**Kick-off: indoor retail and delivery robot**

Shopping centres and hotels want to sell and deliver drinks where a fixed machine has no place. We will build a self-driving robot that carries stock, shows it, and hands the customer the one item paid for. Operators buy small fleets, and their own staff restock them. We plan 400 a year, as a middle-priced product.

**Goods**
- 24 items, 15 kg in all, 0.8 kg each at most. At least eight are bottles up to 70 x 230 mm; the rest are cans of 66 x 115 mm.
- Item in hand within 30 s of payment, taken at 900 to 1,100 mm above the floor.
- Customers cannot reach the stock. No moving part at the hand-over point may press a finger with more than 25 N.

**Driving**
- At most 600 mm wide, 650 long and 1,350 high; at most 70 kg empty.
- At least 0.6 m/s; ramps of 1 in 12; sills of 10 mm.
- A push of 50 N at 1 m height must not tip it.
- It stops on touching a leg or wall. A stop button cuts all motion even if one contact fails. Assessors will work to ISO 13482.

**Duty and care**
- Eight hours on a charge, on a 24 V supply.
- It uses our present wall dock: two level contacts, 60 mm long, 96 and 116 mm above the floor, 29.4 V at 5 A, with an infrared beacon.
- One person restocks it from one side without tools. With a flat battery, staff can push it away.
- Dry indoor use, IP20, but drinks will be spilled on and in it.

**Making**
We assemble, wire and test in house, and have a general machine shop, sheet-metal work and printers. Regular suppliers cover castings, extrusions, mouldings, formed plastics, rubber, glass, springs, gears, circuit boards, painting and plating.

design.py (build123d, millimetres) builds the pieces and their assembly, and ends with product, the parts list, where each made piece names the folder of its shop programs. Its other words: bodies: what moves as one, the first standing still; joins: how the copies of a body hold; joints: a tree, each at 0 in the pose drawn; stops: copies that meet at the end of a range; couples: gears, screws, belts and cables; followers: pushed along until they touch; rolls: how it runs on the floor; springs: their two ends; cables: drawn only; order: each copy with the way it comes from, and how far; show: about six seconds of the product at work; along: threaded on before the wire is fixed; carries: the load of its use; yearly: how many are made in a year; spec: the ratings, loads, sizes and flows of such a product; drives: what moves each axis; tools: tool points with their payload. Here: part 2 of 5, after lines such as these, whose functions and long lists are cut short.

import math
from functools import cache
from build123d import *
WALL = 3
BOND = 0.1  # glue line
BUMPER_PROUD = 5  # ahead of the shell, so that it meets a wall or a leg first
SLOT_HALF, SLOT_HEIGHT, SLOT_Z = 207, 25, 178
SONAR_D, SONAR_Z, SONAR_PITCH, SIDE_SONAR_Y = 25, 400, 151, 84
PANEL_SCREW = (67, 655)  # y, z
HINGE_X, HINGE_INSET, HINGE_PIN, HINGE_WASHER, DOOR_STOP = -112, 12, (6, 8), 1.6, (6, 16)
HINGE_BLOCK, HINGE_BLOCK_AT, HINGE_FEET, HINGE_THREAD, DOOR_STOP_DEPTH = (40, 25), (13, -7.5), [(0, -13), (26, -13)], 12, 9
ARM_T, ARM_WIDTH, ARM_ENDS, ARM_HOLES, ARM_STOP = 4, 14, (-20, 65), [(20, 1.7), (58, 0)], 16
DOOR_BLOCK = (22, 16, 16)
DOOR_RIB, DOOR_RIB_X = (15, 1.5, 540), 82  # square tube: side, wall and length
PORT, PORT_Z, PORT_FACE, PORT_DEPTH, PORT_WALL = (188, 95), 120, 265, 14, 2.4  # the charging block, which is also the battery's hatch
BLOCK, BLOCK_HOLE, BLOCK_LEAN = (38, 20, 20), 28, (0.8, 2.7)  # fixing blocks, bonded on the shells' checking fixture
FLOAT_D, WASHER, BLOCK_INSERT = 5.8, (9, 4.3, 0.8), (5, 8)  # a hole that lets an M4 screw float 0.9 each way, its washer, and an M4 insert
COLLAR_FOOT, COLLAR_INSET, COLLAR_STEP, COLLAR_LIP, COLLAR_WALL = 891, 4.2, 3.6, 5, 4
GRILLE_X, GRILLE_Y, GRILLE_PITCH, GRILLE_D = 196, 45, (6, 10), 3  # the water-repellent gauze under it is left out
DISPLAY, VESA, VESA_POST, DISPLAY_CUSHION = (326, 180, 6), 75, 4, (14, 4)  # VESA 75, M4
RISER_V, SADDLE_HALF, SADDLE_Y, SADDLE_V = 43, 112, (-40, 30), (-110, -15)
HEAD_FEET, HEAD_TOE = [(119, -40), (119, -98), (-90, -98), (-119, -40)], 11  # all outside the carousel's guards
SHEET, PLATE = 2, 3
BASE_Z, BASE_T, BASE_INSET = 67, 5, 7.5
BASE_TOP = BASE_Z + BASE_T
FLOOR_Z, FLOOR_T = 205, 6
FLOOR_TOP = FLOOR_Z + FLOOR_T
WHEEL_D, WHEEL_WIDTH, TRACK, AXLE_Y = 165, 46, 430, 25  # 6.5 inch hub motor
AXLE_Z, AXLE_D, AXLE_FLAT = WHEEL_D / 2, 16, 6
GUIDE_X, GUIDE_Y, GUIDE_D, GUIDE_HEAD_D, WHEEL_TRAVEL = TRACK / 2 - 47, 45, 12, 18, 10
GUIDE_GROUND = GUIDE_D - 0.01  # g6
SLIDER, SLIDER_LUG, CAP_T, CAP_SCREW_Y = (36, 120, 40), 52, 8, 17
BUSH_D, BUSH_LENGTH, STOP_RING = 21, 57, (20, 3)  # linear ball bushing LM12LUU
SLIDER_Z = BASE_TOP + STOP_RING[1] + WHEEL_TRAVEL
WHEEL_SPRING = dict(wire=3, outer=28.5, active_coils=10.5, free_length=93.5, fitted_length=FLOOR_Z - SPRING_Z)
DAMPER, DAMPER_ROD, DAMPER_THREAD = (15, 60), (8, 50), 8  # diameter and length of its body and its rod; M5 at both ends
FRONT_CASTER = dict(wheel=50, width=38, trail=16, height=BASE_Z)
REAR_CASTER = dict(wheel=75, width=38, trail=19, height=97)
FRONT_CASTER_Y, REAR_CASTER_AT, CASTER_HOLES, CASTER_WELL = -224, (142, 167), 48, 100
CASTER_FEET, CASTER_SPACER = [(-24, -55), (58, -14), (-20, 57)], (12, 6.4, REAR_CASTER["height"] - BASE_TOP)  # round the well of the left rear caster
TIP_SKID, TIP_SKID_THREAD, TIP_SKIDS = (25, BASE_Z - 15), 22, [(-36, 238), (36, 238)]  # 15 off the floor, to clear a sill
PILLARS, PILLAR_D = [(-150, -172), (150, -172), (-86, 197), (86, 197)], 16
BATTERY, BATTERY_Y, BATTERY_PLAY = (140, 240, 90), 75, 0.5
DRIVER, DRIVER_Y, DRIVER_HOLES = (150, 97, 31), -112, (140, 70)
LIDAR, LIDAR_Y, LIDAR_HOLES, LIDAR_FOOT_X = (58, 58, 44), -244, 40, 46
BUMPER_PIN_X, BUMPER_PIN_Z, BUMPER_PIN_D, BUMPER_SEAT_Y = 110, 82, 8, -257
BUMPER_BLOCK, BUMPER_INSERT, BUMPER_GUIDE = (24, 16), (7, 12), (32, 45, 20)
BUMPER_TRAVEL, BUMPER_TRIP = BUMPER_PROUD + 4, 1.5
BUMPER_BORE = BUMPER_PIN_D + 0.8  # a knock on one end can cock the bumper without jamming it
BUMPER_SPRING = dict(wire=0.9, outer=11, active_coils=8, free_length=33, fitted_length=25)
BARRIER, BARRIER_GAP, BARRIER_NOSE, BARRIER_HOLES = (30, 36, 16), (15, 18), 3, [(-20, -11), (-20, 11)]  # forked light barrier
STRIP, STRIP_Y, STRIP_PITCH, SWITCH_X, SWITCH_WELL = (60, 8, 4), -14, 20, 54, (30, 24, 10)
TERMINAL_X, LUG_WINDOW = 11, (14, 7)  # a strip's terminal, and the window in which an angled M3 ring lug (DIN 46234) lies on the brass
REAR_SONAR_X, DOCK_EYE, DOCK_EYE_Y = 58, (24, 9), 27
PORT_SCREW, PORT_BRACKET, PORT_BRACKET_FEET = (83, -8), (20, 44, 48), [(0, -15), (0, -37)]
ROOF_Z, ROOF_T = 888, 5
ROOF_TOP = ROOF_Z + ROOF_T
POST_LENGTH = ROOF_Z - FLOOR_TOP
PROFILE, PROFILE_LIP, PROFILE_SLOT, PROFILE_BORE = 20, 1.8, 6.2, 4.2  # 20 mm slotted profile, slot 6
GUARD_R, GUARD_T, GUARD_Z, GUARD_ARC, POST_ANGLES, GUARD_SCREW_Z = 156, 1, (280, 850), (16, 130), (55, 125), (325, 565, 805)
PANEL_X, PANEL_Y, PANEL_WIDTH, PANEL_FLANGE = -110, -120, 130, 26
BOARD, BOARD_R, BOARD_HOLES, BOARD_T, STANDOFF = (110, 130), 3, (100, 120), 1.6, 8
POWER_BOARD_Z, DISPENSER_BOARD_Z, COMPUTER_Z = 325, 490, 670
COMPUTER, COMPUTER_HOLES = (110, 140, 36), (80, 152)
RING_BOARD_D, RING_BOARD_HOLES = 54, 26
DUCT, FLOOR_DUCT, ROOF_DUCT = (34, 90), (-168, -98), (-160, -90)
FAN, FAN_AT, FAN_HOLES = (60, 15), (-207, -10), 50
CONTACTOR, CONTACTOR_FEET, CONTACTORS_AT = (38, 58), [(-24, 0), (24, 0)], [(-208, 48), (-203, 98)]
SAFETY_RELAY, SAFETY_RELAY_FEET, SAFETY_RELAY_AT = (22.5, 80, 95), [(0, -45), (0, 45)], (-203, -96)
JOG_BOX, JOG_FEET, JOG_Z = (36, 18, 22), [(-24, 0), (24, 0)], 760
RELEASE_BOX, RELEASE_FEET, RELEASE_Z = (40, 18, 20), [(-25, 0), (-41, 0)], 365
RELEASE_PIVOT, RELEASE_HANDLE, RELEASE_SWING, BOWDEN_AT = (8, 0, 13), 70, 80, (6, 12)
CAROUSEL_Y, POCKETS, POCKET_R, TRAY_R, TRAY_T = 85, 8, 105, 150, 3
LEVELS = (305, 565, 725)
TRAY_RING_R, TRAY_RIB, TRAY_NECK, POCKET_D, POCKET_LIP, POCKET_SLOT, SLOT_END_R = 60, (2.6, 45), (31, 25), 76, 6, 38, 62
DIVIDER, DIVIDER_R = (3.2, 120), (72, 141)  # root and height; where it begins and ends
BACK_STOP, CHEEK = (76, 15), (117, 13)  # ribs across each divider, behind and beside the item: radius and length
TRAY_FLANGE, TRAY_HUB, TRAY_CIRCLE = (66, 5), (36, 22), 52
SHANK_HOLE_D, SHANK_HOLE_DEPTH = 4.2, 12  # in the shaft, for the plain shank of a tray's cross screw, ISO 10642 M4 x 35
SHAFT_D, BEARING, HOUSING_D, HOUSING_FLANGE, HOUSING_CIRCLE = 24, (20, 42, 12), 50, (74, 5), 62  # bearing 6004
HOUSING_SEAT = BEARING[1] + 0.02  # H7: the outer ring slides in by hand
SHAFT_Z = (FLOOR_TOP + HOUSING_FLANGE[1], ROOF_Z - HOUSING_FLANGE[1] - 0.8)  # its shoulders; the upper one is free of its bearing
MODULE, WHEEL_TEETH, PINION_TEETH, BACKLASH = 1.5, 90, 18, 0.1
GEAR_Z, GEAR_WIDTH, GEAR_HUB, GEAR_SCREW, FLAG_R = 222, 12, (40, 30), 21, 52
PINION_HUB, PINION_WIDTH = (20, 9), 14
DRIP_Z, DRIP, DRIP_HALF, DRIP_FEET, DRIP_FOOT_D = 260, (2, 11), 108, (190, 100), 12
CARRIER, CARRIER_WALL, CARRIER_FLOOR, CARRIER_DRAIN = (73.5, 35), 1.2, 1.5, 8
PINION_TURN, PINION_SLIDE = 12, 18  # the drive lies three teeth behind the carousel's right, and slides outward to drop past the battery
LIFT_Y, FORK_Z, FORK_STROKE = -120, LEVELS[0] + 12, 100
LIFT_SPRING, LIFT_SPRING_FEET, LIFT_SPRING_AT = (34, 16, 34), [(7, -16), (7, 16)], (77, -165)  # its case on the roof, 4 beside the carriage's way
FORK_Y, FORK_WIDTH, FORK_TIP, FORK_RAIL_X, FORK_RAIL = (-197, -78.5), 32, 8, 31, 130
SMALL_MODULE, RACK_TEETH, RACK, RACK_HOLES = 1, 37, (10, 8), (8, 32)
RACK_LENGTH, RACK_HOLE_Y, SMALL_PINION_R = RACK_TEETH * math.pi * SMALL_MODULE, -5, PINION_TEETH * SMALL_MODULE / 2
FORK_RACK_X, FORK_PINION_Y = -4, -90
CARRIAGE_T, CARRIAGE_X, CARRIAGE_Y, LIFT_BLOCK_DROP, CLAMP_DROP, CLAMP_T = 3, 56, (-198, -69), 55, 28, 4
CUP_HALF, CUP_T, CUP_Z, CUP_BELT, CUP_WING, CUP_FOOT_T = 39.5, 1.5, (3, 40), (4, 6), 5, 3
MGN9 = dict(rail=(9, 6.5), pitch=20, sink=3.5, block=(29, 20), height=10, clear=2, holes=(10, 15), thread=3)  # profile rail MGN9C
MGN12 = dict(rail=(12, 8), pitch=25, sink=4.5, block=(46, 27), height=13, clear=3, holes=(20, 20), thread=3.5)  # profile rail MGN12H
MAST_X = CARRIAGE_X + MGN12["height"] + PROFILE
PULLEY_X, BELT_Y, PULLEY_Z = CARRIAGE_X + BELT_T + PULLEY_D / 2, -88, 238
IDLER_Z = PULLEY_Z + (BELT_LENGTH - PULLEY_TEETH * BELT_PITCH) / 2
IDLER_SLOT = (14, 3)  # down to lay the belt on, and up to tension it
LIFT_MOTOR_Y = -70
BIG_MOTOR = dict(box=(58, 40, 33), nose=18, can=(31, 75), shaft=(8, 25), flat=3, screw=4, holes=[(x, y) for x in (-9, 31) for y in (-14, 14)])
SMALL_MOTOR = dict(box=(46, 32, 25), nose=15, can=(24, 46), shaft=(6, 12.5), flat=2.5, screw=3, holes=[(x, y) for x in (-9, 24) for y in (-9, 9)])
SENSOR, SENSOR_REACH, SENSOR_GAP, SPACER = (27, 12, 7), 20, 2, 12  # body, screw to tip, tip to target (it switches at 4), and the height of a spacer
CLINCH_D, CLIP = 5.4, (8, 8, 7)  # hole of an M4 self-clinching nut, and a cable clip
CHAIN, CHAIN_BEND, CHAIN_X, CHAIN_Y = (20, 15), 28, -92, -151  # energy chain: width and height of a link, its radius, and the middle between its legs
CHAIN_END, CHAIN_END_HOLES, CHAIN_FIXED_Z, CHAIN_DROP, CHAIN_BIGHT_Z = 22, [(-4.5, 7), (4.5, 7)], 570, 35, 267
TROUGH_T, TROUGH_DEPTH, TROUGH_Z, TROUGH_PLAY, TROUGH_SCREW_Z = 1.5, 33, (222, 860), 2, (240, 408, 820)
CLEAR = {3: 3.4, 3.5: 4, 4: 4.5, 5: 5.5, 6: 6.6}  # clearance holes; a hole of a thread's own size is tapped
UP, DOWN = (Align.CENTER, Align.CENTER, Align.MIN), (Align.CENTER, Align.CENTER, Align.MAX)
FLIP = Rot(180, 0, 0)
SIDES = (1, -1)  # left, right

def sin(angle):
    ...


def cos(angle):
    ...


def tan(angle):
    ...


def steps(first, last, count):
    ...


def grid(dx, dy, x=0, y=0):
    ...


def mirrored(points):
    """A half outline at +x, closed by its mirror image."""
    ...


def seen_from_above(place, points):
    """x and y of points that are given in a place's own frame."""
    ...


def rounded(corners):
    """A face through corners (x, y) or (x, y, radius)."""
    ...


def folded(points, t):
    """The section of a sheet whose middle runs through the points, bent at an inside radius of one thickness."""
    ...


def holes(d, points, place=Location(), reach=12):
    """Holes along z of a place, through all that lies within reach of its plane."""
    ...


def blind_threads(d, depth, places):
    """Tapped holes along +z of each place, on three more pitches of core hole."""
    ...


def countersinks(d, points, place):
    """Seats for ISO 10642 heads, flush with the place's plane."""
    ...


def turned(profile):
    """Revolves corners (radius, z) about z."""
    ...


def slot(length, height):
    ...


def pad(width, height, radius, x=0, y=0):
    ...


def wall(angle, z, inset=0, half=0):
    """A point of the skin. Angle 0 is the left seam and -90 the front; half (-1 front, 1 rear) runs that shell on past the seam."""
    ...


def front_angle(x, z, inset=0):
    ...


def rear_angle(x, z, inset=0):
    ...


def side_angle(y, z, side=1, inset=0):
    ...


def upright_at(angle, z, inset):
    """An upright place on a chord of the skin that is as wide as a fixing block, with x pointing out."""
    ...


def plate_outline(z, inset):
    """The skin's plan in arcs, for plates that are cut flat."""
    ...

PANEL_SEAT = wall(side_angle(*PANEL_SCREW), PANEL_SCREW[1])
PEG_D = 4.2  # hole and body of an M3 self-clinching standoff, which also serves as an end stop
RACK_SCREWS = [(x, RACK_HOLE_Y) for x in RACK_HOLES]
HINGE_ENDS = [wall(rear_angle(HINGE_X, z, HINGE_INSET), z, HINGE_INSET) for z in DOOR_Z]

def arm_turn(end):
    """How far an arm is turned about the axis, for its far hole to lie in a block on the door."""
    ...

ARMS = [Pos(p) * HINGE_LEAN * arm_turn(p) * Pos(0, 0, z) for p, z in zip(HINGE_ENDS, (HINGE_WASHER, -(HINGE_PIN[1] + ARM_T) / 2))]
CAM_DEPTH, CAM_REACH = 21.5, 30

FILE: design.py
@cache
def make_door_arm():
    """Origin on the door's axis. The nose behind it meets the stop pin when the door is open."""
    (nose, end), half = ARM_ENDS, ARM_WIDTH / 2
    with BuildPart() as arm:
        extrude(rounded([(nose, -half, 2), (end, -half, 3), (end, half, 6), (-5, half, 10), (nose, 2, 3)]), ARM_T)
        holes(HINGE_PIN[0] + 0.1, [(0, 0)])
        holes(4, ARM_HOLES)
    return arm.part


@cache
def make_door_block():
    with BuildPart() as block:
        Box(*DOOR_BLOCK, align=UP)
        holes(CLEAR[4], [(0, 0)], reach=20)
    return block.part


@cache
def make_door_keeper():
    """The door shuts against its outer face, and the lock's cam goes behind its inner one."""
    with BuildPart() as block:
        Box(*DOOR_BLOCK, align=UP)
    return block.part


@cache
def make_door_rib():
    """Stiffens the door's free edge above and below the lock."""
    side, thick, length = DOOR_RIB
    with BuildPart() as rib:
        Box(side, side, length)
        Box(side - 2 * thick, side - 2 * thick, length, mode=Mode.SUBTRACT)
    return rib.part


@cache
def make_lock_cam():
    with BuildPart() as cam:
        extrude(pad(CAM_REACH + 9, 16, 6, x=(9 - CAM_REACH) / 2), -SHEET)
        Box(6.2, 6.2, 10, mode=Mode.SUBTRACT)
    return cam.part


PORT_PLACE = Plane((0, PORT_FACE, PORT_Z), (-1, 0, 0), (0, 1, 0)).location
STRIPS = [(0, STRIP_Y + k * STRIP_PITCH / 2) for k in SIDES]
STRIP_SCREWS = [(x + k * (STRIP[0] / 2 - 8), y) for x, y in STRIPS for k in SIDES]
TERMINALS = [(x + TERMINAL_X, y) for x, y in STRIPS]  # each clamps its lug metal to metal; the lugs are left out
PORT_SCREWS = [(k * PORT_SCREW[0], PORT_SCREW[1]) for k in SIDES]
PORT_BRACKETS = [Pos(x, PORT_FACE - PORT_DEPTH, BASE_TOP) for x, _ in PORT_SCREWS]
REAR_SONARS = [(-k * REAR_SONAR_X, DOCK_EYE_Y) for k in SIDES]


def port_wells(grow=0):
    """The hollows of the switch and the two screws, or the same grown by their walls."""
    length, width, depth = SWITCH_WELL
    mouths = [(pad(length + 2 * grow, width + 2 * grow, 3 + grow, SWITCH_X, STRIP_Y), depth), *[(Pos(p) * Face(Wire.make_circle(4.2 + grow)), PORT_DEPTH - PORT_WALL) for p in PORT_SCREWS]]
    return [Solid.extrude_taper(-face, (0, 0, -deep - grow), 1) for face, deep in mouths]


@cache
def make_charging_block():
    """Carries the strips, the dock's receiver and two sonars, and the main switch at the bottom of a well. Two screws free it, and the battery slides out behind it."""
    with BuildPart() as block:
        extrude(pad(*PORT, 6), -PORT_DEPTH, taper=1)
        extrude(Pos(0, 0, -PORT_DEPTH) * pad(PORT[0] - 2 * PORT_WALL, PORT[1] - 2 * PORT_WALL, 6 - PORT_WALL), PORT_DEPTH - WALL, taper=1, mode=Mode.SUBTRACT)
        add(port_wells(PORT_WALL))
        add(port_wells(), mode=Mode.SUBTRACT)
        with Locations((SWITCH_X, STRIP_Y, -SWITCH_WELL[2])):
            Box(19.2, 12.9, 10, mode=Mode.SUBTRACT)
        holes(CLEAR[4], PORT_SCREWS, reach=PORT_DEPTH)
        holes(CLEAR[3], STRIP_SCREWS, reach=4)
        extrude([Pos(x - (LUG_WINDOW[0] - LUG_WINDOW[1]) / 2, y) * slot(*LUG_WINDOW) for x, y in TERMINALS], -WALL, mode=Mode.SUBTRACT)
        holes(SONAR_D, REAR_SONARS, reach=4)
        extrude(Pos(0, DOCK_EYE_Y) * slot(*DOCK_EYE), -WALL, mode=Mode.SUBTRACT)
    return block.part


@cache
def make_port_bracket():
    width, length, height = PORT_BRACKET
    with BuildPart() as bracket:
        extrude(Plane.YZ * folded([(-length, PLATE / 2), (-PLATE / 2, PLATE / 2), (-PLATE / 2, height)], PLATE), width / 2, both=True)
        holes(CLEAR[4], PORT_BRACKET_FEET, reach=4)
        holes(4, [(0, 0)], Pos(0, 0, PORT_Z + PORT_SCREW[1] - BASE_TOP) * Rot(90, 0, 0), 4)
    return bracket.part


@cache
def make_charging_strip():
    with BuildPart() as strip:
        Box(*STRIP, align=UP)
        holes(3, [(k * (STRIP[0] / 2 - 8), 0) for k in SIDES] + [(TERMINAL_X, 0)])
    return strip.part


# ---------------------------------------------------------------- where things are fixed to the plates

ON_BASE, ON_FLOOR, ON_ROOF = Pos(0, 0, BASE_TOP), Pos(0, 0, FLOOR_TOP), Pos(0, 0, ROOF_TOP)
CAROUSEL = Pos(0, CAROUSEL_Y)
LIFT = Pos(0, 0, FORK_Z)
GUIDES = grid(2 * GUIDE_X, 2 * GUIDE_Y, 0, AXLE_Y)
DAMPERS = [(k * GUIDE_X, AXLE_Y) for k in SIDES]
FRONT_CASTERS = [Pos(0, FRONT_CASTER_Y, FRONT_CASTER["height"])]
REAR_CASTERS = [Pos(k * REAR_CASTER_AT[0], REAR_CASTER_AT[1], REAR_CASTER["height"]) for k in SIDES]
CASTER_BRIDGES = [place * Pos(0, 0, BASE_T / 2) * Rot(0, 90 - 90 * k, 0) for place, k in zip(REAR_CASTERS, SIDES)]
CONTACTORS, ON_SAFETY_RELAY = [ON_FLOOR * Pos(p) for p in CONTACTORS_AT], ON_FLOOR * Pos(SAFETY_RELAY_AT)
POSTS = [CAROUSEL * Rot(0, 0, k * a - 90) * Pos(GUARD_R + PROFILE / 2, 0) for k in SIDES for a in POST_ANGLES]
JOG, RELEASE = (POSTS[1] * Plane((0, PROFILE / 2, z), (0, 0, 1), (0, 1, 0)).location for z in (JOG_Z, RELEASE_Z))  # on the post beside the door's free edge, x up
MAST_ENDS, MAST_HOLE = [(MAST_X + k * PROFILE / 2, LIFT_Y) for k in SIDES], 5.1  # close holes clock the mast
POST_ENDS = [p for post in POSTS for p in seen_from_above(post, [(0, 0)])]
POST_PINS, PIN_SEAT = [p for post in POSTS for p in seen_from_above(post, [(PROFILE / 2 - 1, 0)])], DOOR_STOP[0] - 0.03  # a dowel in its outer slot clocks each post
HOUSING_HOLES = [(HOUSING_CIRCLE / 2 * cos(a), HOUSING_CIRCLE / 2 * sin(a)) for a in (45, 135, 225, 315)]
CASTER_SCREWS = grid(CASTER_HOLES, CASTER_HOLES)
BATTERY_SCREWS = grid(BATTERY[0] + 28, 120, 0, BATTERY_Y)
BUMPER_GUIDE_Y = BUMPER_SEAT_Y + BUMPER_SPRING["fitted_length"] + BUMPER_GUIDE[1] / 2
BUMPER_GUIDE_HOLES = [(-10.5, -14), (10.5, 14)]
BUMPER_GUIDES = [Pos(k * BUMPER_PIN_X, BUMPER_GUIDE_Y, BASE_TOP) for k in SIDES]
BUMPER_PIN, BUMPER_HEAD = BUMPER_SPRING["fitted_length"] + BUMPER_GUIDE[1], 5.5
BUMPER_SWITCHES = [Pos(k * BUMPER_PIN_X, BUMPER_SEAT_Y + BUMPER_PIN + BUMPER_HEAD + BUMPER_TRIP, BASE_TOP) * Rot(0, 0, -90) for k in SIDES]
BATTERY_STOP, BATTERY_STOP_FEET = Pos(0, BATTERY_Y + BATTERY[1] / 2 + BATTERY_PLAY, BASE_TOP), [(k * 20, 12) for k in SIDES]
LIDAR_FEET = [(-LIDAR_FOOT_X, 0), (LIDAR_FOOT_X, 0)]
PINION_R = MODULE * (WHEEL_TEETH + PINION_TEETH) / 2
CAROUSEL_MOTOR = CAROUSEL * Rot(0, 0, 180 - PINION_TURN) * Pos(PINION_R, 0, FLOOR_Z)  # it points outward, so that its screws all lie outside the wheel's teeth
HOME_SWITCH = Pos(FLAG_R + 16, CAROUSEL_Y, FLOOR_TOP) * Rot(0, 0, 180)
LIFT_BRACKET, LIFT_BRACKET_FEET = Pos(PULLEY_X, LIFT_MOTOR_Y, FLOOR_TOP), [(50, -19), (74, -19)]
IDLER_BRACKET, IDLER_BRACKET_FEET = Pos(PULLEY_X, BELT_Y + 16, ROOF_TOP), [(-9, 18), (11, 18)]
ON_LIFT_SPRING = ON_ROOF * Pos(LIFT_SPRING_AT)
PANEL_FEET, PANEL_HEADS = ([(PANEL_X + k * (PANEL_FLANGE - 10), PANEL_Y + n * 45) for n in SIDES] for k in SIDES)
SADDLE_FEET = grid(2 * SADDLE_HALF - 76, 44, 0, sum(SADDLE_Y) / 2)
SPEAKER_POST, SPEAKER_THREAD, SPEAKER_EARS = (8, 100), 9, [(0, -41), (0, 41)]  # the posts hold the speakers close under their grilles
SPEAKERS = [Pos(k * (GRILLE_X - GRILLE_PITCH[0] / 2), GRILLE_Y, ROOF_TOP + SPEAKER_POST[1]) for k in SIDES]
EARTH_AT = (-140, -30)
ANTENNAS = [(k * 95, 165) for k in SIDES]
DOOR_SWITCH = Pos(*seen_from_above(ARMS[1], [(ARM_HOLES[1][0] - 3, -ARM_WIDTH / 2 - SENSOR_GAP - SENSOR_REACH)])[0], ROOF_Z - 2 * SPACER) * arm_turn(HINGE_ENDS[1]) * Rot(0, 0, 90) * FLIP
ITEM_SENSOR = Pos(0, CARRIAGE_Y[1] + 5 + SENSOR_REACH, ROOF_Z - SPACER) * Rot(0, 0, -90) * FLIP  # just under the sleeve: it reaches an item's full width, but no neck and no empty cup
HINGE_SCREWS = [seen_from_above(Pos(p), HINGE_FEET) for p in HINGE_ENDS]
FOOT_Z, UNDER_ROOF_Z = BASE_Z - BLOCK[2] / 2, ROOF_Z - STOP_RING[1] - BLOCK[2] / 2  # a rubber cushion on each roof block takes up what shell and frame differ in height
FOOT_BLOCKS = [upright_at(a, FOOT_Z, WALL + 1.5 * BOND) for a in (  # front shell, rear shell, left panel, right panel
    *[side_angle(-170, FOOT_Z, k) for k in SIDES], *[rear_angle(k * 67, FOOT_Z) for k in SIDES], *[side_angle(y, FOOT_Z, k) for k in SIDES for y in (-115, 140)])]
ROOF_BLOCKS = [upright_at(side_angle(y, UNDER_ROOF_Z, k), UNDER_ROOF_Z, WALL + 1.5 * BOND) for y in (-45, 128) for k in SIDES]  # front shell, rear shell
COLLAR_BLOCKS = [upright_at(side_angle(y, ROOF_TOP, k), ROOF_TOP + BLOCK[2] / 2, COLLAR_INSET + COLLAR_WALL + 1.5 * BOND) for y in (-22, 175) for k in SIDES]


def block_holes(blocks):
    return [p for block in blocks for p in seen_from_above(block, [(-BLOCK_HOLE, 0)])]


def spots(places, points=((0, 0),)):
    return [p for place in places for p in seen_from_above(place, points)]


# ---------------------------------------------------------------- base

@cache
def make_base_plate():
    bay, inner = WHEEL_D / 2 + 9, TRACK / 2 - WHEEL_WIDTH / 2 - 6
    notch, axle_end = SLIDER_LUG / 2 + 3, GUIDE_X - SLIDER[0] / 2 - 34
    with BuildPart() as plate:
        extrude(plate_outline(BASE_Z, BASE_INSET), BASE_T, dir=(0, 0, 1))
        for k in SIDES:
            half = [(300, bay), (inner, bay, 8), (inner, notch, 4), (axle_end, notch, 8)]
            extrude(Pos(0, AXLE_Y) * rounded([(k * p[0], *p[1:]) for p in half] + [(k * p[0], -p[1], *p[2:]) for p in half[::-1]]), BASE_T, mode=Mode.SUBTRACT)
        holes(CLEAR[6], GUIDES + PILLARS)
        holes(CASTER_WELL, spots(REAR_CASTERS))
        holes(6, spots(CASTER_BRIDGES, CASTER_FEET))
        holes(5, spots(FRONT_CASTERS, CASTER_SCREWS) + BATTERY_SCREWS)
        holes(4, grid(*DRIVER_HOLES, 0, DRIVER_Y) + spots([Pos(0, LIDAR_Y)], LIDAR_FEET) + spots(BUMPER_GUIDES, BUMPER_GUIDE_HOLES) + block_holes(FOOT_BLOCKS)
              + spots([BATTERY_STOP], BATTERY_STOP_FEET) + spots(PORT_BRACKETS, PORT_BRACKET_FEET))
        holes(3, spots(BUMPER_SWITCHES, BARRIER_HOLES))
        countersinks(5, TIP_SKIDS, Pos(0, 0, BASE_T))
    return plate.part


@cache
def make_floor_plate():
    with BuildPart() as plate:
        extrude(plate_outline(FLOOR_Z, 14), FLOOR_T, dir=(0, 0, 1))
        extrude(Pos(FLOOR_DUCT) * Rot(0, 0, 90) * slot(*DUCT[::-1]), FLOOR_T, mode=Mode.SUBTRACT)
        holes(HOUSING_D + 0.2, [(0, CAROUSEL_Y)])
        holes(FAN[0] - 4, [FAN_AT])
        extrude(Pos(0, 0, -FLOOR_Z) * CAROUSEL_MOTOR * Pos(PINION_SLIDE / 2, 0) * slot(PINION_SLIDE + 12, 12), FLOOR_T, mode=Mode.SUBTRACT)
        holes(2 * BOWDEN_AT[0] + 9, spots([RELEASE], [(0, 0, BOWDEN_AT[1])]))
        holes(CLEAR[6], GUIDES + PILLARS)
        holes(CLEAR[5], POST_ENDS + HINGE_SCREWS[0] + DAMPERS)
        holes(MAST_HOLE, MAST_ENDS)
        holes(PIN_SEAT, POST_PINS)
        holes(CLEAR[4], spots([CAROUSEL_MOTOR], BIG_MOTOR["holes"]) + grid(*DRIP_FEET, 0, CAROUSEL_Y))
        holes(4, spots([CAROUSEL], HOUSING_HOLES) + spots([LIFT_BRACKET], LIFT_BRACKET_FEET) + PANEL_FEET + grid(FAN_HOLES, FAN_HOLES, *FAN_AT) + [EARTH_AT]
              + spots(CONTACTORS, CONTACTOR_FEET) + spots([ON_SAFETY_RELAY], SAFETY_RELAY_FEET))
        holes(3, spots([HOME_SWITCH]))
    return plate.part


def tapped_ends(d, length, depth):
    """Blind threads in both ends of a bar that stands on z = 0."""
    blind_threads(d, depth, [Location(), Pos(0, 0, length) * FLIP])


END_THREAD, POST_THREAD, DRIP_FOOT_THREAD = 16, 14, 12


@cache
def make_pillar():
    with BuildPart() as pillar:
        Cylinder(PILLAR_D / 2, FLOOR_Z - BASE_TOP, align=UP)
        tapped_ends(6, FLOOR_Z - BASE_TOP, END_THREAD)
    return pillar.part


GUIDE_SHOULDER = SLIDER_Z + BUSH_LENGTH + WHEEL_TRAVEL + STOP_RING[1] - BASE_TOP


@cache
def make_guide_post():
    """The slider runs on the ground end; the thick end guides the spring, and its shoulder is the upper stop."""
    r, head, length = GUIDE_GROUND / 2, GUIDE_HEAD_D / 2, FLOOR_Z - BASE_TOP
    with BuildPart() as post:
        turned([(0, 0), (r - 0.5, 0), (r, 0.5), (r, GUIDE_SHOULDER, 0.5), (head, GUIDE_SHOULDER), (head, length - 1), (head - 1, length), (0, length)])
        tapped_ends(6, length, END_THREAD)
    return post.part


CAP_SCREWS = [(0, k * CAP_SCREW_Y) for k in SIDES]

@cache
def make_wheel_slider():
    """Origin on the wheel's axis. The axle lies in the groove, and the cap presses on its flat."""
    width, length, height = SLIDER
    low, lug = SLIDER_Z - AXLE_Z, 0.5 - AXLE_FLAT
    with BuildPart() as slider:
        extrude(Pos(0, 0, low) * pad(width, length, 6), height)
        with Locations((0, 0, lug)):
            Box(width, SLIDER_LUG, low - lug, align=UP)
        holes(AXLE_D, [(0, 0)], Rot(0, 90, 0), width)
        Box(width, AXLE_D, AXLE_D, align=DOWN, mode=Mode.SUBTRACT)
        holes(BUSH_D, [(0, k * GUIDE_Y) for k in SIDES], reach=60)
        with Locations(*[(0, k * GUIDE_Y, low + height - 0.5) for k in SIDES]):
            Cone(BUSH_D / 2, BUSH_D / 2 + 0.5, 0.5, align=UP, mode=Mode.SUBTRACT)
        blind_threads(6, END_THREAD, [Pos(x, y, lug) for x, y in CAP_SCREWS])
        blind_threads(5, DAMPER_THREAD + 2, [Pos(0, 0, low + height) * FLIP])
    return slider.part


@cache
def make_axle_cap():
    with BuildPart() as cap:
        Box(SLIDER[0] - 1, SLIDER_LUG, CAP_T, align=DOWN)
        holes(CLEAR[6], CAP_SCREWS)
    return cap.part


@cache
def make_tip_skid():
    """Hangs behind the rear casters, and catches the robot if it is pushed over backward."""
    with BuildPart() as skid:
        Cylinder(TIP_SKID[0] / 2, TIP_SKID[1], align=UP)
        blind_threads(5, TIP_SKID_THREAD, [Location()])
    return skid.part


@cache
def make_caster_bridge():
    """Carries a rear caster over its well, on three spacers; turned over, it serves the right side."""
    (ax, ay), (bx, by), (cx, cy) = CASTER_FEET
    edge, half = 9, CASTER_HOLES / 2 + 9
    with BuildPart() as bridge:
        extrude(rounded([(-half, ay - edge, 7), (ax + edge, ay - edge, 7), (bx + edge, by - edge, 7), (bx + edge, by + edge, 7), (half, half, 7), (cx + edge, cy + edge, 7), (-half, cy + edge, 7)]),
                BASE_T / 2, both=True)
        holes(CLEAR[6], CASTER_FEET)
        holes(5, CASTER_SCREWS)
    return bridge.part


def washer(outer, inner, height):
    with BuildPart() as ring:
        Cylinder(outer / 2, height, align=UP)
        Cylinder(inner / 2, height, align=UP, mode=Mode.SUBTRACT)
    return ring.part


@cache
def make_stop_ring():
    """It is stretched over the guide post."""
    return washer(STOP_RING[0], GUIDE_D - 0.5, STOP_RING[1])


@cache
def make_panel_cushion():
    return washer(STOP_RING[0], CLEAR[4], STOP_RING[1])


@cache
def make_display_cushion():
    """Takes up what the bent tongue strays from the display's back."""
    return washer(DISPLAY_CUSHION[0], CLEAR[4], DISPLAY_CUSHION[1])


def coil(spring):
    return washer(spring["outer"], spring["outer"] - 2 * spring["wire"], spring["fitted_length"])


@cache
def make_wheel_spring():
    return coil(WHEEL_SPRING)


@cache
def make_bumper_spring():
    return coil(BUMPER_SPRING)


@cache
def make_battery_cover():
    """A tunnel with a lip at its front: the battery slides in from the rear."""
    width, length, height = BATTERY
    x, y, z = (size + BATTERY_PLAY + SHEET / 2 for size in (width / 2, length / 2, height))
    with BuildPart() as cover:
        extrude(Plane.XZ * folded(mirrored([(x + 20, SHEET / 2), (x, SHEET / 2), (x, z)]), SHEET), length / 2 - 20, both=True)
        extrude(Plane.YZ * folded([(-y, z - 24), (-y, z), (0, z)], SHEET), 30, both=True)
        holes(CLEAR[5], spots([Pos(0, -BATTERY_Y)], BATTERY_SCREWS))
        extrude([Pos(i, 0, z) * Rot(0, 0, 90) * slot(140, 16) for i in (-40, 0, 40)], SHEET, both=True, mode=Mode.SUBTRACT)
    return cover.part


@cache
def make_battery_stop():
    with BuildPart() as stop:
        extrude(Plane.YZ * folded([(SHEET / 2, 24), (SHEET / 2, SHEET / 2), (20, SHEET / 2)], SHEET), 30, both=True)
        holes(CLEAR[4], BATTERY_STOP_FEET, reach=3)
    return stop.part


LIDAR_Z = SLOT_Z - SLOT_HEIGHT / 2 - 1.5 - LIDAR[2]


@cache
def make_lidar_bracket():
    top = LIDAR_Z - BASE_TOP
    with BuildPart() as bracket:
        extrude(Plane.XZ * folded(mirrored([(LIDAR_FOOT_X + 9, SHEET / 2), (LIDAR_FOOT_X - 13, SHEET / 2), (LIDAR_FOOT_X - 13, top - SHEET / 2)]), SHEET), 26, both=True)
        holes(CLEAR[4], LIDAR_FEET)
        holes(CLEAR[3], grid(LIDAR_HOLES, LIDAR_HOLES), Pos(0, 0, top))
    return bracket.part


BUMPER_BLOCK_ENDS = [(x, BUMPER_SEAT_Y + BUMPER_PROUD - wall(front_angle(BUMPER_PIN_X + x, BUMPER_PIN_Z, WALL), BUMPER_PIN_Z, WALL + 1.5 * BOND).Y) for x in (-BUMPER_BLOCK[0] / 2, BUMPER_BLOCK[0] / 2)]


@cache
def make_bumper_block():
    """z points to the rear; the slanted end is bonded to the bumper."""
    (a, long), (b, short) = BUMPER_BLOCK_ENDS
    with BuildPart() as block:
        extrude(Plane.XZ * rounded([(a, 0), (a, -long), (b, -short), (b, 0)]), BUMPER_BLOCK[1] / 2, both=True)
        holes(BUMPER_INSERT[0], [(0, 0)], reach=30)
    return block.part


@cache
def make_bumper_guide():
    with BuildPart() as guide:
        Box(*BUMPER_GUIDE, align=UP)
        holes(BUMPER_BORE, [(0, 0)], Pos(0, 0, BUMPER_PIN_Z - BASE_TOP) * Rot(90, 0, 0), BUMPER_GUIDE[1])
        holes(CLEAR[4], BUMPER_GUIDE_HOLES, reach=30)
    return guide.part


# ---------------------------------------------------------------- frame

def profile_section(cells):
    """Slotted profile, one or two cells of 20 along x, before its ends are tapped."""
    r = PROFILE / 2
    groove = rounded(mirrored([(2.8, r - 6), (5.5, r - 3.3), (5.5, r - PROFILE_LIP), (PROFILE_SLOT / 2, r - PROFILE_LIP), (PROFILE_SLOT / 2, r + 1)]))
    with BuildSketch() as section:
        RectangleRounded(cells * PROFILE, PROFILE, 1)
        for x, turns in [(0, (0, 90, 180, 270))] if cells == 1 else [(-r, (0, 90, 180)), (r, (0, 180, 270))]:
            add([Pos(x, 0) * Rot(0, 0, a) * groove for a in turns], mode=Mode.SUBTRACT)
            with Locations((x, 0)):
                Circle(PROFILE_BORE / 2, mode=Mode.SUBTRACT)
        if cells == 2:
            RectangleRounded(5, 15, 1, mode=Mode.SUBTRACT)
    return section.sketch.face()


def upright(cells):
    with BuildPart() as post:
        extrude(profile_section(cells), POST_LENGTH, dir=(0, 0, 1))
        for z in (0, POST_LENGTH):
            holes(5, [(0, 0)] if cells == 1 else [(k * PROFILE / 2, 0) for k in SIDES], Pos(0, 0, z), POST_THREAD)
    return post.part


@cache
def make_frame_post():
    return upright(1)


@cache
def make_lift_mast():
    return upright(2)


@cache
def make_roof_plate():
    side, back = CARRIAGE_X + 2, CARRIAGE_Y[1] + 3
    shaft = [(-107, -300), (70, -300), (70, -150, 6), (side, -138, 6), (side, BELT_Y - 16, 3), (PULLEY_X + 25, BELT_Y - 16, 5), (PULLEY_X + 25, BELT_Y + 15, 5),
             (side, BELT_Y + 15, 2), (side, back, 2), (-70, back, 6), (-70, -112, 6), (-107, -112, 4)]  # the bay on the right clears the lift's energy chain
    with BuildPart() as plate:
        extrude(plate_outline(ROOF_TOP, 13), ROOF_T, dir=(0, 0, 1))
        extrude([rounded(shaft), Pos(ROOF_DUCT) * Rot(0, 0, 90) * slot(*DUCT[::-1])], ROOF_T, mode=Mode.SUBTRACT)
        holes(HOUSING_D + 0.2, [(0, CAROUSEL_Y)])
        holes(CLEAR[5], POST_ENDS + HINGE_SCREWS[1])
        holes(MAST_HOLE, MAST_ENDS)
        holes(CLEAR[4], PANEL_HEADS + ANTENNAS)
        holes(FLOAT_D, HEAD_FEET + block_holes(COLLAR_BLOCKS))
        holes(4, spots([CAROUSEL], HOUSING_HOLES) + spots([IDLER_BRACKET], IDLER_BRACKET_FEET) + block_holes(ROOF_BLOCKS)
              + spots([ON_LIFT_SPRING], LIFT_SPRING_FEET))
        holes(CLEAR[3], spots(SPEAKERS, SPEAKER_EARS))
        holes(3, spots([DOOR_SWITCH, ITEM_SENSOR]))
    return plate.part


@cache
def make_speaker_post():
    with BuildPart() as post:
        Cylinder(SPEAKER_POST[0] / 2, SPEAKER_POST[1], align=UP)
        tapped_ends(3, SPEAKER_POST[1], SPEAKER_THREAD)
    return post.part


PANEL = Pos(PANEL_X, PANEL_Y, FLOOR_TOP)


def on_panel(z, out=0):
    """A place on the outer face of the board panel."""
    return Plane((PANEL_X - SHEET / 2 - out, PANEL_Y, z), (0, -1, 0), (-1, 0, 0)).location


TROUGH = Pos(PANEL_X + SHEET / 2, CHAIN_Y)
TROUGH_SEATS = [TROUGH * Pos(0, 0, z) * Rot(0, 90, 0) for z in TROUGH_SCREW_Z]
CHAIN_ENDS = [Pos(CHAIN_X, CHAIN_Y - CHAIN_BEND, CHAIN_FIXED_Z), Pos(CHAIN_X, CHAIN_Y + CHAIN_BEND, FORK_Z - CHAIN_DROP)]  # on the trough, and on the carriage
CHAIN_SEAT = Pos(0, -CHAIN[1] / 2) * Rot(90, 0, 0)  # the face by which an end is screwed on


@cache
def make_board_panel():
    t = SHEET / 2
    with BuildPart() as panel:
        extrude(Plane.XZ * folded([(PANEL_FLANGE, t), (0, t), (0, POST_LENGTH - t), (-PANEL_FLANGE, POST_LENGTH - t)], SHEET), PANEL_WIDTH / 2, both=True)
        holes(CLEAR[4], PANEL_FEET, PANEL.inverse() * ON_FLOOR)
        holes(CLINCH_D, PANEL_HEADS, PANEL.inverse() * ON_ROOF)
        for z in (POWER_BOARD_Z, DISPENSER_BOARD_Z):
            holes(PEG_D, grid(*BOARD_HOLES), PANEL.inverse() * on_panel(z))
        holes(CLINCH_D, grid(*COMPUTER_HOLES), PANEL.inverse() * on_panel(COMPUTER_Z))
        for seat in TROUGH_SEATS:
            holes(CLINCH_D, [(0, 0)], PANEL.inverse() * seat)
    return panel.part


@cache
def make_chain_trough():
    """Its flanges back both legs of the energy chain. The front one ends at the chain's fixed end, where the leads come in."""
    t, (low, high), step = TROUGH_T / 2, TROUGH_Z, CHAIN_FIXED_Z + CHAIN_END
    front = -CHAIN_BEND - CHAIN[1] / 2 - t
    rear = TROUGH_PLAY - front
    with BuildPart() as trough:
        extrude(Pos(0, 0, low) * folded([(TROUGH_DEPTH, front), (t, front), (t, rear), (TROUGH_DEPTH, rear)], TROUGH_T), high - low)
        with Locations((0, front, step)):
            Box(2 * TROUGH_DEPTH, 12, high, align=UP, mode=Mode.SUBTRACT)
        for seat in TROUGH_SEATS:
            holes(CLEAR[4], [(0, 0)], TROUGH.inverse() * seat)
        holes(11, grid(*COMPUTER_HOLES), TROUGH.inverse() * on_panel(COMPUTER_Z))
        holes(CLEAR[3], CHAIN_END_HOLES, TROUGH.inverse() * CHAIN_ENDS[0] * CHAIN_SEAT)
    return trough.part


GUARD_MIDDLE = sum(GUARD_Z) / 2


@cache
def make_carousel_guard():
    """Origin on the carousel's axis, at half height; turned over, it serves the other side."""
    with BuildPart() as guard:
        revolve(Rot(0, 0, GUARD_ARC[0] - 90) * (Plane.XZ * Pos(GUARD_R - GUARD_T / 2, 0) * Face.make_rect(GUARD_T, GUARD_Z[1] - GUARD_Z[0])), Axis.Z, GUARD_ARC[1] - GUARD_ARC[0])
        for a in POST_ANGLES:
            holes(CLEAR[3], [(GUARD_MIDDLE - z, 0) for z in GUARD_SCREW_Z], Rot(0, 0, a - 90) * Pos(GUARD_R, 0) * Rot(0, 90, 0))
    return guard.part


STAY_HOLES = (-10, 10)


@cache
def make_panel_stay():
    """A bridge from the left front post to the left rear one, for the side panel's screw; turned over, it serves the right."""
    roots = [post * Pos(PROFILE / 2 + SHEET / 2, 0) for post in POSTS[:2]]
    x = PANEL_SEAT.X - WALL - STOP_RING[1] - SHEET / 2
    ahead, behind = (seen_from_above(root, [(0, -k * PROFILE / 2), (0, k * PROFILE)])[::k] for root, k in zip(roots, SIDES))
    with BuildPart() as stay:
        extrude(folded([*ahead, (x, PANEL_SCREW[0] - 15), (x, PANEL_SCREW[0] + 13), *behind], SHEET), 18, both=True)
        for root in roots:
            holes(CLEAR[3], [(z, 0) for z in STAY_HOLES], root * Rot(0, 90, 0), 3)
        holes(CLINCH_D, [(0, 0)], Pos(x, PANEL_SCREW[0]) * Rot(0, 90, 0), 3)
    return stay.part


def bare_board():
    with BuildPart() as board:
        extrude(pad(*BOARD, BOARD_R), BOARD_T)
        holes(3.2, grid(*BOARD_HOLES))
    return board.part


@cache
def make_power_board():
    return bare_board()


@cache
def make_dispenser_board():
    return bare_board()


RING_SCREWS = [(k * RING_BOARD_HOLES / 2, 0) for k in SIDES]


@cache
def make_ring_board():
    with BuildPart() as board:
        Cylinder(RING_BOARD_D / 2, BOARD_T, align=UP)
        holes(3.2, RING_SCREWS)
    return board.part


# ---------------------------------------------------------------- carousel

def gear_outline(module, teeth):
    """Involute teeth of 20 degrees, one of them on +x, with the root fillet that a hob leaves."""
    pitch = module * teeth / 2
    base, tip, root = pitch * cos(20), pitch + module, pitch - 1.25 * module

    def half_angle(r):
        roll = math.sqrt(max((r / base) ** 2 - 1, 0))
        return 90 / teeth - math.degrees(BACKLASH / 2 / pitch + roll - math.atan(roll) - tan(20)) - 20

    flank = [(root, half_angle(root) + math.degrees(0.2 * module / root))] + [(r, half_angle(r)) for r in steps(root + 0.35 * module, tip, 4)]
    edges = []
    for k in range(teeth):
        def at(r, a, middle=k * 360 / teeth):
            return Vector(r * cos(middle + a), r * sin(middle + a))
        edges += [Edge.make_spline([at(r, -a) for r, a in flank]), Edge.make_three_point_arc(at(tip, -flank[-1][1]), at(tip, 0), at(*flank[-1])),
                  Edge.make_spline([at(r, a) for r, a in flank[::-1]]), Edge.make_line(at(*flank[0]), at(root, 360 / teeth - flank[0][1]))]
    return Face(Wire(edges))


CROSS = Rot(0, 90, 0)  # turns z to +x, for cross screws
TRAY_TURN = 180 / POCKETS  # from where the carousel parks, with a divider across the guards' gap, to where a pocket faces the fork
TRAY_SCREW = -TRAY_T - (TRAY_FLANGE[1] + TRAY_HUB[1]) / 2
CROSS_SCREW_Z = [GEAR_Z + GEAR_SCREW, *[z + TRAY_SCREW for z in LEVELS]]


@cache
def make_carousel_shaft():
    """Origin at the lower shoulder. The lower bearing is pressed on at the bench, by its inner ring, and the upper one slides."""
    length, r, low, high, seat = SHAFT_Z[1] - SHAFT_Z[0], SHAFT_D / 2, BEARING[0] / 2 + 0.005, BEARING[0] / 2 - 0.01, BEARING[2]
    with BuildPart() as shaft:
        turned([(0, -seat), (low - 1, -seat), (low, 1 - seat), (low, 0), (r - 0.5, 0), (r, 0.5), (r, length - 0.5), (r - 0.5, length), (high, length),
                (high, length + seat - 1), (high - 1, length + seat), (0, length + seat)])
        holes(4, [(SHAFT_Z[0] - z, 0) for z in CROSS_SCREW_Z], CROSS, SHAFT_D)
        holes(SHANK_HOLE_D, [(SHAFT_Z[0] - z, 0) for z in CROSS_SCREW_Z[1:]], Pos(r, 0) * CROSS, SHANK_HOLE_DEPTH)
    return shaft.part


@cache
def make_bearing_housing():
    (flange, top), seat, r = HOUSING_FLANGE, HOUSING_SEAT / 2, HOUSING_D / 2
    floor = top - BEARING[2]
    with BuildPart() as housing:
        turned([(18, floor - 3), (r - 1, floor - 3), (r, floor - 2), (r, 0), (flange / 2, 0), (flange / 2, top), (seat + 0.5, top), (seat, top - 0.5), (seat, floor), (18, floor)])
        holes(CLEAR[4], HOUSING_HOLES)
    return housing.part


@cache
def make_carousel_wheel():
    with BuildPart() as wheel:
        extrude(gear_outline(MODULE, WHEEL_TEETH), GEAR_WIDTH, dir=(0, 0, 1))
        Cylinder(GEAR_HUB[0] / 2, GEAR_HUB[1], align=UP)
        holes(SHAFT_D + 0.1, [(0, 0)], reach=GEAR_HUB[1])
        holes(4, [(FLAG_R, 0)], reach=GEAR_WIDTH)
        with Locations(Pos(GEAR_HUB[0] / 2, 0, GEAR_SCREW) * CROSS):
            CounterSinkHole(CLEAR[4] / 2, 1.12 * 4, 12, 90)
    return wheel.part


@cache
def make_carousel_pinion():
    with BuildPart() as pinion:
        Cylinder(PINION_HUB[0] / 2, PINION_HUB[1], align=UP)
        extrude(Pos(0, 0, PINION_HUB[1]) * gear_outline(MODULE, PINION_TEETH), PINION_WIDTH, dir=(0, 0, 1))
        holes(BIG_MOTOR["shaft"][0] + 0.02, [(0, 0)], reach=30)
        holes(4, [(0, 0)], Pos(PINION_HUB[0] / 2, 0, PINION_HUB[1] / 2) * CROSS, 9)
    return pinion.part


POCKET_PLACES = [Rot(0, 0, TRAY_TURN + k * 360 / POCKETS) * Pos(POCKET_R, 0) for k in range(POCKETS)]
TRAY_HOLES = [(TRAY_CIRCLE / 2 * cos(TRAY_TURN + a), TRAY_CIRCLE / 2 * sin(TRAY_TURN + a)) for a in (0, 90, 180, 270)]


def fork_ways():
    way = Solid.extrude_taper(Pos(0, 0, -TRAY_T - 1) * pad(100, POCKET_SLOT + 0.2, 3, x=50 + SLOT_END_R - POCKET_R), (0, 0, 14), 1)
    return [place * way for place in POCKET_PLACES]


def tray_rib(radius, length, width, high):
    """A rib on a divider's line, with half a degree of draft."""
    return Solid.make_loft([Pos(radius, 0, z) * pad(length - 2 * z * tan(0.5), width - 2 * z * tan(0.5), 0.4).outer_wire() for z in (0, high)], ruled=True)


@cache
def make_pocket_tray():
    """Origin on the floor of the pockets. An item's carrier stands over the fork's slot, between two tall dividers, their back stops and cheeks, and a low lip."""
    (root, high), (first, last) = TRAY_RIB, DIVIDER_R
    lean, r, neck = high * tan(0.5), POCKET_D / 2, TRAY_NECK[0] / 2
    with BuildPart() as tray:
        Cylinder(TRAY_R, TRAY_T, align=DOWN)
        turned([(TRAY_RING_R - root, 0), (TRAY_RING_R, 0), (TRAY_RING_R - lean, high), (TRAY_RING_R - root + lean, high)])
        Cone(neck, neck - 0.3, TRAY_NECK[1], align=UP)
        ribs = [tray_rib((first + last) / 2, last - first, *DIVIDER), tray_rib((neck + first) / 2, first - neck + 3, *TRAY_RIB),
                tray_rib(BACK_STOP[0], DIVIDER[0], BACK_STOP[1], DIVIDER[1]), tray_rib(CHEEK[0], root, CHEEK[1], high)]
        with PolarLocations(0, POCKETS):
            add(ribs)
        lip = Solid.revolve(Rot(0, 0, -55) * (Plane.XZ * rounded([(r, -1), (r + 2.6, -1), (r + 2.4, POCKET_LIP), (r + 1.2, POCKET_LIP), (r, 1)])), 110, Axis.Z)
        add([place * lip for place in POCKET_PLACES])
        add(fork_ways(), mode=Mode.SUBTRACT)
        with Locations((0, 0, TRAY_NECK[1])):
            Cone(SHAFT_D / 2 + 0.1, SHAFT_D / 2 + 0.4, TRAY_NECK[1] + TRAY_T, align=DOWN, mode=Mode.SUBTRACT)
        holes(CLEAR[4], TRAY_HOLES, reach=TRAY_T)
    return tray.part


def carrier_room(over=0):
    """The inside of a carrier, with one degree of draft, or the same run on over its rim."""
    r, depth = CARRIER[0] / 2 - CARRIER_WALL, CARRIER[1] - CARRIER_FLOOR + over
    return Pos(0, 0, CARRIER_FLOOR) * Solid.revolve(Plane.XZ * rounded([(0, 0), (r, 0, 0.6), (r + depth * tan(1), depth), (0, depth)]), 360, Axis.Z)


@cache
def make_item_carrier():
    """A flat-bottomed cup that bridges the slot and the fork, whatever feet the item has. It rides up with the item, and is put back empty."""
    d, height = CARRIER
    with BuildPart() as carrier:
        turned([(0, 0), (d / 2, 0, 1), (d / 2 + height * tan(1), height), (0, height)])
        add(carrier_room(1), mode=Mode.SUBTRACT)
        holes(CARRIER_DRAIN, [(0, 0)])
    return carrier.part


TRAY_SEAT = Pos(TRAY_HUB[0] / 2, 0, TRAY_SCREW) * CROSS


@cache
def make_tray_flange():
    """Carries a tray and turns it. Its origin is the tray's."""
    bore, hub, rim_r, top = SHAFT_D / 2 + 0.05, TRAY_HUB[0] / 2, TRAY_FLANGE[0] / 2, -TRAY_T
    step, low = top - TRAY_FLANGE[1], top - TRAY_HUB[1]
    with BuildPart() as flange:
        turned([(bore, low + 0.5), (bore + 0.5, low), (hub, low), (hub, step), (rim_r, step), (rim_r, top), (bore, top)])
        holes(4, TRAY_HOLES)
        with Locations(TRAY_SEAT):
            CounterSinkHole(CLEAR[4] / 2, 1.12 * 4, TRAY_HUB[0] + 1, 90)
    return flange.part


def drip_body(inset, top):
    """The horseshoe of the drip tray, or with an inset the room in it. The gap lets it out past the shaft."""
    with BuildSketch() as outline:
        Circle(TRAY_R - 2 - inset)
        Rectangle(2 * (DRIP_HALF - inset), 2 * TRAY_R, mode=Mode.INTERSECT)
        with Locations((0, -TRAY_R / 2)):
            SlotCenterToCenter(TRAY_R, SHAFT_D + 6 + 2 * inset, rotation=90, mode=Mode.SUBTRACT)
        fillet([v for v in outline.vertices() if math.hypot(v.X, v.Y) > TRAY_R - 3 - inset and abs(v.Y) > 1], 12 - inset)
    return Solid.extrude_taper(-(Pos(0, 0, top) * outline.sketch.face()), (0, 0, inset - top), 3)


@cache
def make_drip_tray():
    wall_t, height = DRIP
    with BuildPart() as tray:
        add(drip_body(0, height))
        add(drip_body(wall_t, height), mode=Mode.SUBTRACT)
        with Locations(*grid(*DRIP_FEET)):
            Cylinder(DRIP_FOOT_D / 2 + 2, 2.5, align=DOWN)
            Cylinder(DRIP_FOOT_D / 2 + 0.5, 2.5, align=DOWN, mode=Mode.SUBTRACT)
    return tray.part


@cache
def make_drip_foot():
    with BuildPart() as foot:
        Cylinder(DRIP_FOOT_D / 2, DRIP_Z - FLOOR_TOP, align=UP)
        blind_threads(4, DRIP_FOOT_THREAD, [Location()])
    return foot.part


# ---------------------------------------------------------------- lift and fork

FACING_FRONT = Rot(90, 0, 0)
LIFT_MOTOR = Pos(PULLEY_X, LIFT_MOTOR_Y, PULLEY_Z) * FACING_FRONT
IDLER = IDLER_BRACKET * Pos(0, 0, IDLER_Z - ROOF_TOP) * FACING_FRONT
SHELF = -SHEET - MGN9["height"]  # the carriage's top, under the fork's
FORK_RACK = Pos(FORK_RACK_X, FORK_Y[0], -SHEET - RACK[1]) * Rot(0, 0, 90)
FORK_MOTOR = Pos(FORK_RACK_X - SMALL_PINION_R, FORK_PINION_Y, SHELF - CARRIAGE_T) * Rot(0, 0, -90)
FORK_GUIDE = (FORK_RACK_X + RACK[0] - SMALL_MODULE + 5.1, FORK_PINION_Y)  # backs the rack opposite its pinion, and so sets the fork straight
FORK_BLOCK_Y = FORK_Y[0] + MGN9["block"][0] / 2
FORK_RAIL_AT = Pos(FORK_RAIL_X, FORK_Y[0] + FORK_RAIL / 2 - 0.5, SHELF) * Rot(0, 0, 90)
FORK_BLOCK = Pos(FORK_RAIL_X, FORK_BLOCK_Y, SHELF) * Rot(0, 0, 90)
FORK_RAIL_SCREWS = [(x, 0) for x in (-30, 10, 50)]
FORK_TAB_X, FORK_TAB = 46, 10
FORK_PEGS = [(FORK_TAB_X, FORK_BLOCK_Y - (FORK_TAB + PEG_D) / 2), (FORK_TAB_X, FORK_BLOCK_Y + FORK_STROKE + (FORK_TAB + PEG_D) / 2)]
FORK_SWITCH = Pos(-14, FORK_Y[0] + 22, SHELF) * Rot(0, 0, -90)
CUP_FEET = [(-CUP_HALF - 11, LIFT_Y + y) for y in (-20, 15)]
ON_FLANGE = Plane((CARRIAGE_X - CARRIAGE_T, 0, 0), (0, 0, 1), (-1, 0, 0)).location  # its inner face: x up, y along y
CARRIAGE_SCREWS = grid(*MGN12["holes"], -LIFT_BLOCK_DROP, LIFT_Y)
LIFT_FLAG_Y, LIFT_FLAG_WIDTH = LIFT_Y - PROFILE / 2 - SENSOR[2] - 3, 12  # the tab that passes the lift's switches
CARRIAGE_CLIPS = [Pos(-48, -186, SHELF - CARRIAGE_T) * FLIP, Pos(-48, -156, SHELF)]  # grip the two 4 mm leads that come out of the chain
CLAMP_SCREWS = [(-CLAMP_DROP, BELT_Y + k * 9) for k in SIDES]
BAND_SCREW = (-CLAMP_DROP, LIFT_SPRING_AT[1])  # holds the end of the lift spring's band


@cache
def make_lift_motor_bracket():
    high = PULLEY_Z - FLOOR_TOP
    with BuildPart() as bracket:
        extrude(Plane.YZ.offset(41) * folded([(-28, PLATE / 2), (-PLATE / 2, PLATE / 2), (-PLATE / 2, 9)], PLATE), 42, dir=(1, 0, 0))
        extrude(Plane.XZ * rounded([(-17, 1, 3), (37, 1), (37, 9, 1.5), (41, 9), (83, 9), (83, 24), (45, high + 21, 5), (-17, high + 21, 3)]), PLATE, dir=(0, -1, 0))
        holes(CLEAR[4], LIFT_BRACKET_FEET, reach=4)
        holes(CLEAR[4], BIG_MOTOR["holes"], Pos(0, 0, high) * FACING_FRONT, 4)
        holes(12, [(0, 0)], Pos(0, 0, high) * FACING_FRONT, 4)
    return bracket.part


@cache
def make_idler_bracket():
    """The slot sets the belt's tension."""
    high, (lower, higher) = IDLER_Z - ROOF_TOP, IDLER_SLOT
    with BuildPart() as bracket:
        extrude(Plane.YZ.offset(-16) * folded([(26, PLATE / 2), (PLATE / 2, PLATE / 2), (PLATE / 2, high + 13)], PLATE), 34, dir=(1, 0, 0))
        extrude(Plane.XZ * Pos(0, high + (higher - lower) / 2) * Rot(0, 0, 90) * slot(CLEAR[5] + lower + higher, CLEAR[5]), PLATE, both=True, mode=Mode.SUBTRACT)
        holes(CLEAR[4], IDLER_BRACKET_FEET, reach=4)
    return bracket.part

@cache
def make_lift_carriage():
    """z = 0 is the top of the fork. The arm on its right carries the energy chain."""
    (front, back), x, lip = CARRIAGE_Y, CARRIAGE_X - CARRIAGE_T / 2, SHELF - 14
    low, waist = -LIFT_BLOCK_DROP - 18, -CLAMP_DROP - 14  # the waist stays clear of the pulley's flanges
    middle, edge, flag = SHELF - CARRIAGE_T / 2, LIFT_FLAG_Y + CARRIAGE_T + 0.5, LIFT_FLAG_Y - CARRIAGE_T / 2
    chain = LIFT.inverse() * CHAIN_ENDS[1] * CHAIN_SEAT
    tab = chain.position.Y - CARRIAGE_T / 2
    with BuildPart() as carriage:
        extrude(Plane.XZ.offset(-back) * folded([(-CUP_HALF - 19, middle), (x, middle), (x, lip)], CARRIAGE_T), back - front, dir=(0, -1, 0))
        extrude(Plane.YZ.offset(CARRIAGE_X) * rounded([(front, lip), (edge, waist, 3), (edge, low, 3), (LIFT_Y + 18, low, 6), (LIFT_Y + 18, waist, 4), (back, waist, 6), (back, lip)]),
                CARRIAGE_T, dir=(-1, 0, 0))
        extrude(Pos(0, 0, -LIFT_BLOCK_DROP) * folded([(x, edge), (x, flag), (MAST_X - 3, flag)], CARRIAGE_T), LIFT_FLAG_WIDTH / 2, both=True)
        extrude(Pos(0, 0, SHELF) * rounded([(0, tab - 8), (0, tab - 26), (CHAIN_X - CHAIN[0] / 2, tab - 26, 6), (CHAIN_X - CHAIN[0] / 2, tab - 8)]), -CARRIAGE_T)
        extrude(Plane.YZ.offset(CHAIN_X) * folded([(tab - 8, middle), (tab, middle), (tab, -CHAIN_DROP)], CARRIAGE_T), CHAIN[0] / 2, both=True)
        holes(CLEAR[3], CHAIN_END_HOLES, chain, 4)
        top = Pos(0, 0, SHELF)
        holes(8, spots([FORK_MOTOR]), top, 4)
        holes(CLEAR[3], spots([FORK_MOTOR], SMALL_MOTOR["holes"]) + [FORK_GUIDE], top, 4)
        holes(PEG_D, FORK_PEGS + spots(CARRIAGE_CLIPS), top, 4)
        holes(3, spots([FORK_RAIL_AT], FORK_RAIL_SCREWS) + spots([FORK_SWITCH]) + CUP_FEET, top, 4)
        holes(CLEAR[3], CARRIAGE_SCREWS, ON_FLANGE, 4)
        holes(3, [*CLAMP_SCREWS, BAND_SCREW], ON_FLANGE, 4)
    return carriage.part


@cache
def make_fork():
    (tail, tip), half, t = FORK_Y, FORK_WIDTH / 2, SHEET / 2
    wing, edge, tab = tail + MGN9["block"][0], FORK_RAIL_X + 12, FORK_TAB / 2
    with BuildPart() as fork:
        extrude(Plane.YZ * folded([(wing + 6, -t), (tip - t, -t), (tip - t, FORK_TIP)], SHEET), half, both=True)
        extrude(rounded([(-half, tail, 3), (edge, tail, 2), (edge, FORK_BLOCK_Y - tab), (FORK_TAB_X + 4, FORK_BLOCK_Y - tab), (FORK_TAB_X + 4, FORK_BLOCK_Y + tab),
                         (edge, FORK_BLOCK_Y + tab), (edge, wing, 2), (half, wing, 4), (half, wing + 6), (-half, wing + 6)]), -SHEET)
        holes(CLEAR[3], spots([FORK_BLOCK], grid(*MGN9["holes"])) + spots([FORK_RACK], RACK_SCREWS))
    return fork.part


def horseshoe(inner, outer):
    """Half a ring round the front of the item, with two short straight wings."""
    with BuildSketch() as plan_view:
        for r, mode in ((outer, Mode.ADD), (inner, Mode.SUBTRACT)):
            with Locations((0, LIFT_Y + outer)):
                SlotCenterToCenter(2 * outer, 2 * r, rotation=90, mode=mode)
        split(bisect_by=Plane.XZ.offset(-LIFT_Y - CUP_WING))
    return plan_view.sketch.face()


@cache
def make_item_cup():
    """Stands round the carrier on three sides while it is lifted. It ends its rise inside the sleeve, which its belt then carries up."""
    (low, high), inner, outer = CUP_Z, CUP_HALF - CUP_T, CUP_HALF + CUP_BELT[0]
    (x, ahead), (_, behind) = CUP_FEET
    with BuildPart() as cup:
        extrude(Pos(0, 0, low) * horseshoe(inner, CUP_HALF), high - low, dir=(0, 0, 1))
        fillet(cup.faces().sort_by(Axis.Z)[-1].edges(), 0.6)
        extrude(Pos(0, 0, low) * horseshoe(inner + 1, outer), CUP_BELT[1], dir=(0, 0, 1))
        with Locations((-CUP_HALF - 2, (ahead + behind) / 2, SHELF)):
            Box(6, behind - ahead + 10, low + CUP_BELT[1] - SHELF, align=UP)
        extrude(Pos(0, 0, SHELF) * pad(16, behind - ahead + 10, 2, x + 1, (ahead + behind) / 2), CUP_FOOT_T)
        holes(CLEAR[3], CUP_FEET, Pos(0, 0, SHELF), 4)
    return cup.part


@cache
def make_rack():
    """The pitch line is the x axis, and the teeth point to +y."""
    m, pitch = SMALL_MODULE, math.pi * SMALL_MODULE
    gap = pitch / 4 + BACKLASH / 2
    teeth = [((k + 0.5) * pitch + side * (gap + y * tan(20)), y) for k in range(RACK_TEETH) for side, y in ((-1, m), (-1, -1.25 * m), (1, -1.25 * m), (1, m))]
    with BuildPart() as rack:
        extrude(rounded([(0, m - RACK[0]), (0, m), *teeth, (RACK_LENGTH, m), (RACK_LENGTH, m - RACK[0])]), RACK[1])
        holes(3, RACK_SCREWS)
    return rack.part


SMALL_PINION_WIDTH = RACK[1] - 0.5


def d_bore():
    """Corners of the hole that is pressed on a small motor's flatted shaft."""
    r, flat = SMALL_MOTOR["shaft"][0] / 2 - 0.04, SMALL_MOTOR["flat"] - 0.04
    first = math.degrees(math.acos(flat / r))
    return [(r * cos(a), r * sin(a)) for a in steps(first, 360 - first, 26)]


@cache
def make_rack_pinion():
    with BuildPart() as pinion:
        extrude(gear_outline(SMALL_MODULE, PINION_TEETH), SMALL_PINION_WIDTH, dir=(0, 0, 1))
        extrude(rounded(d_bore()), SMALL_PINION_WIDTH, mode=Mode.SUBTRACT)
    return pinion.part
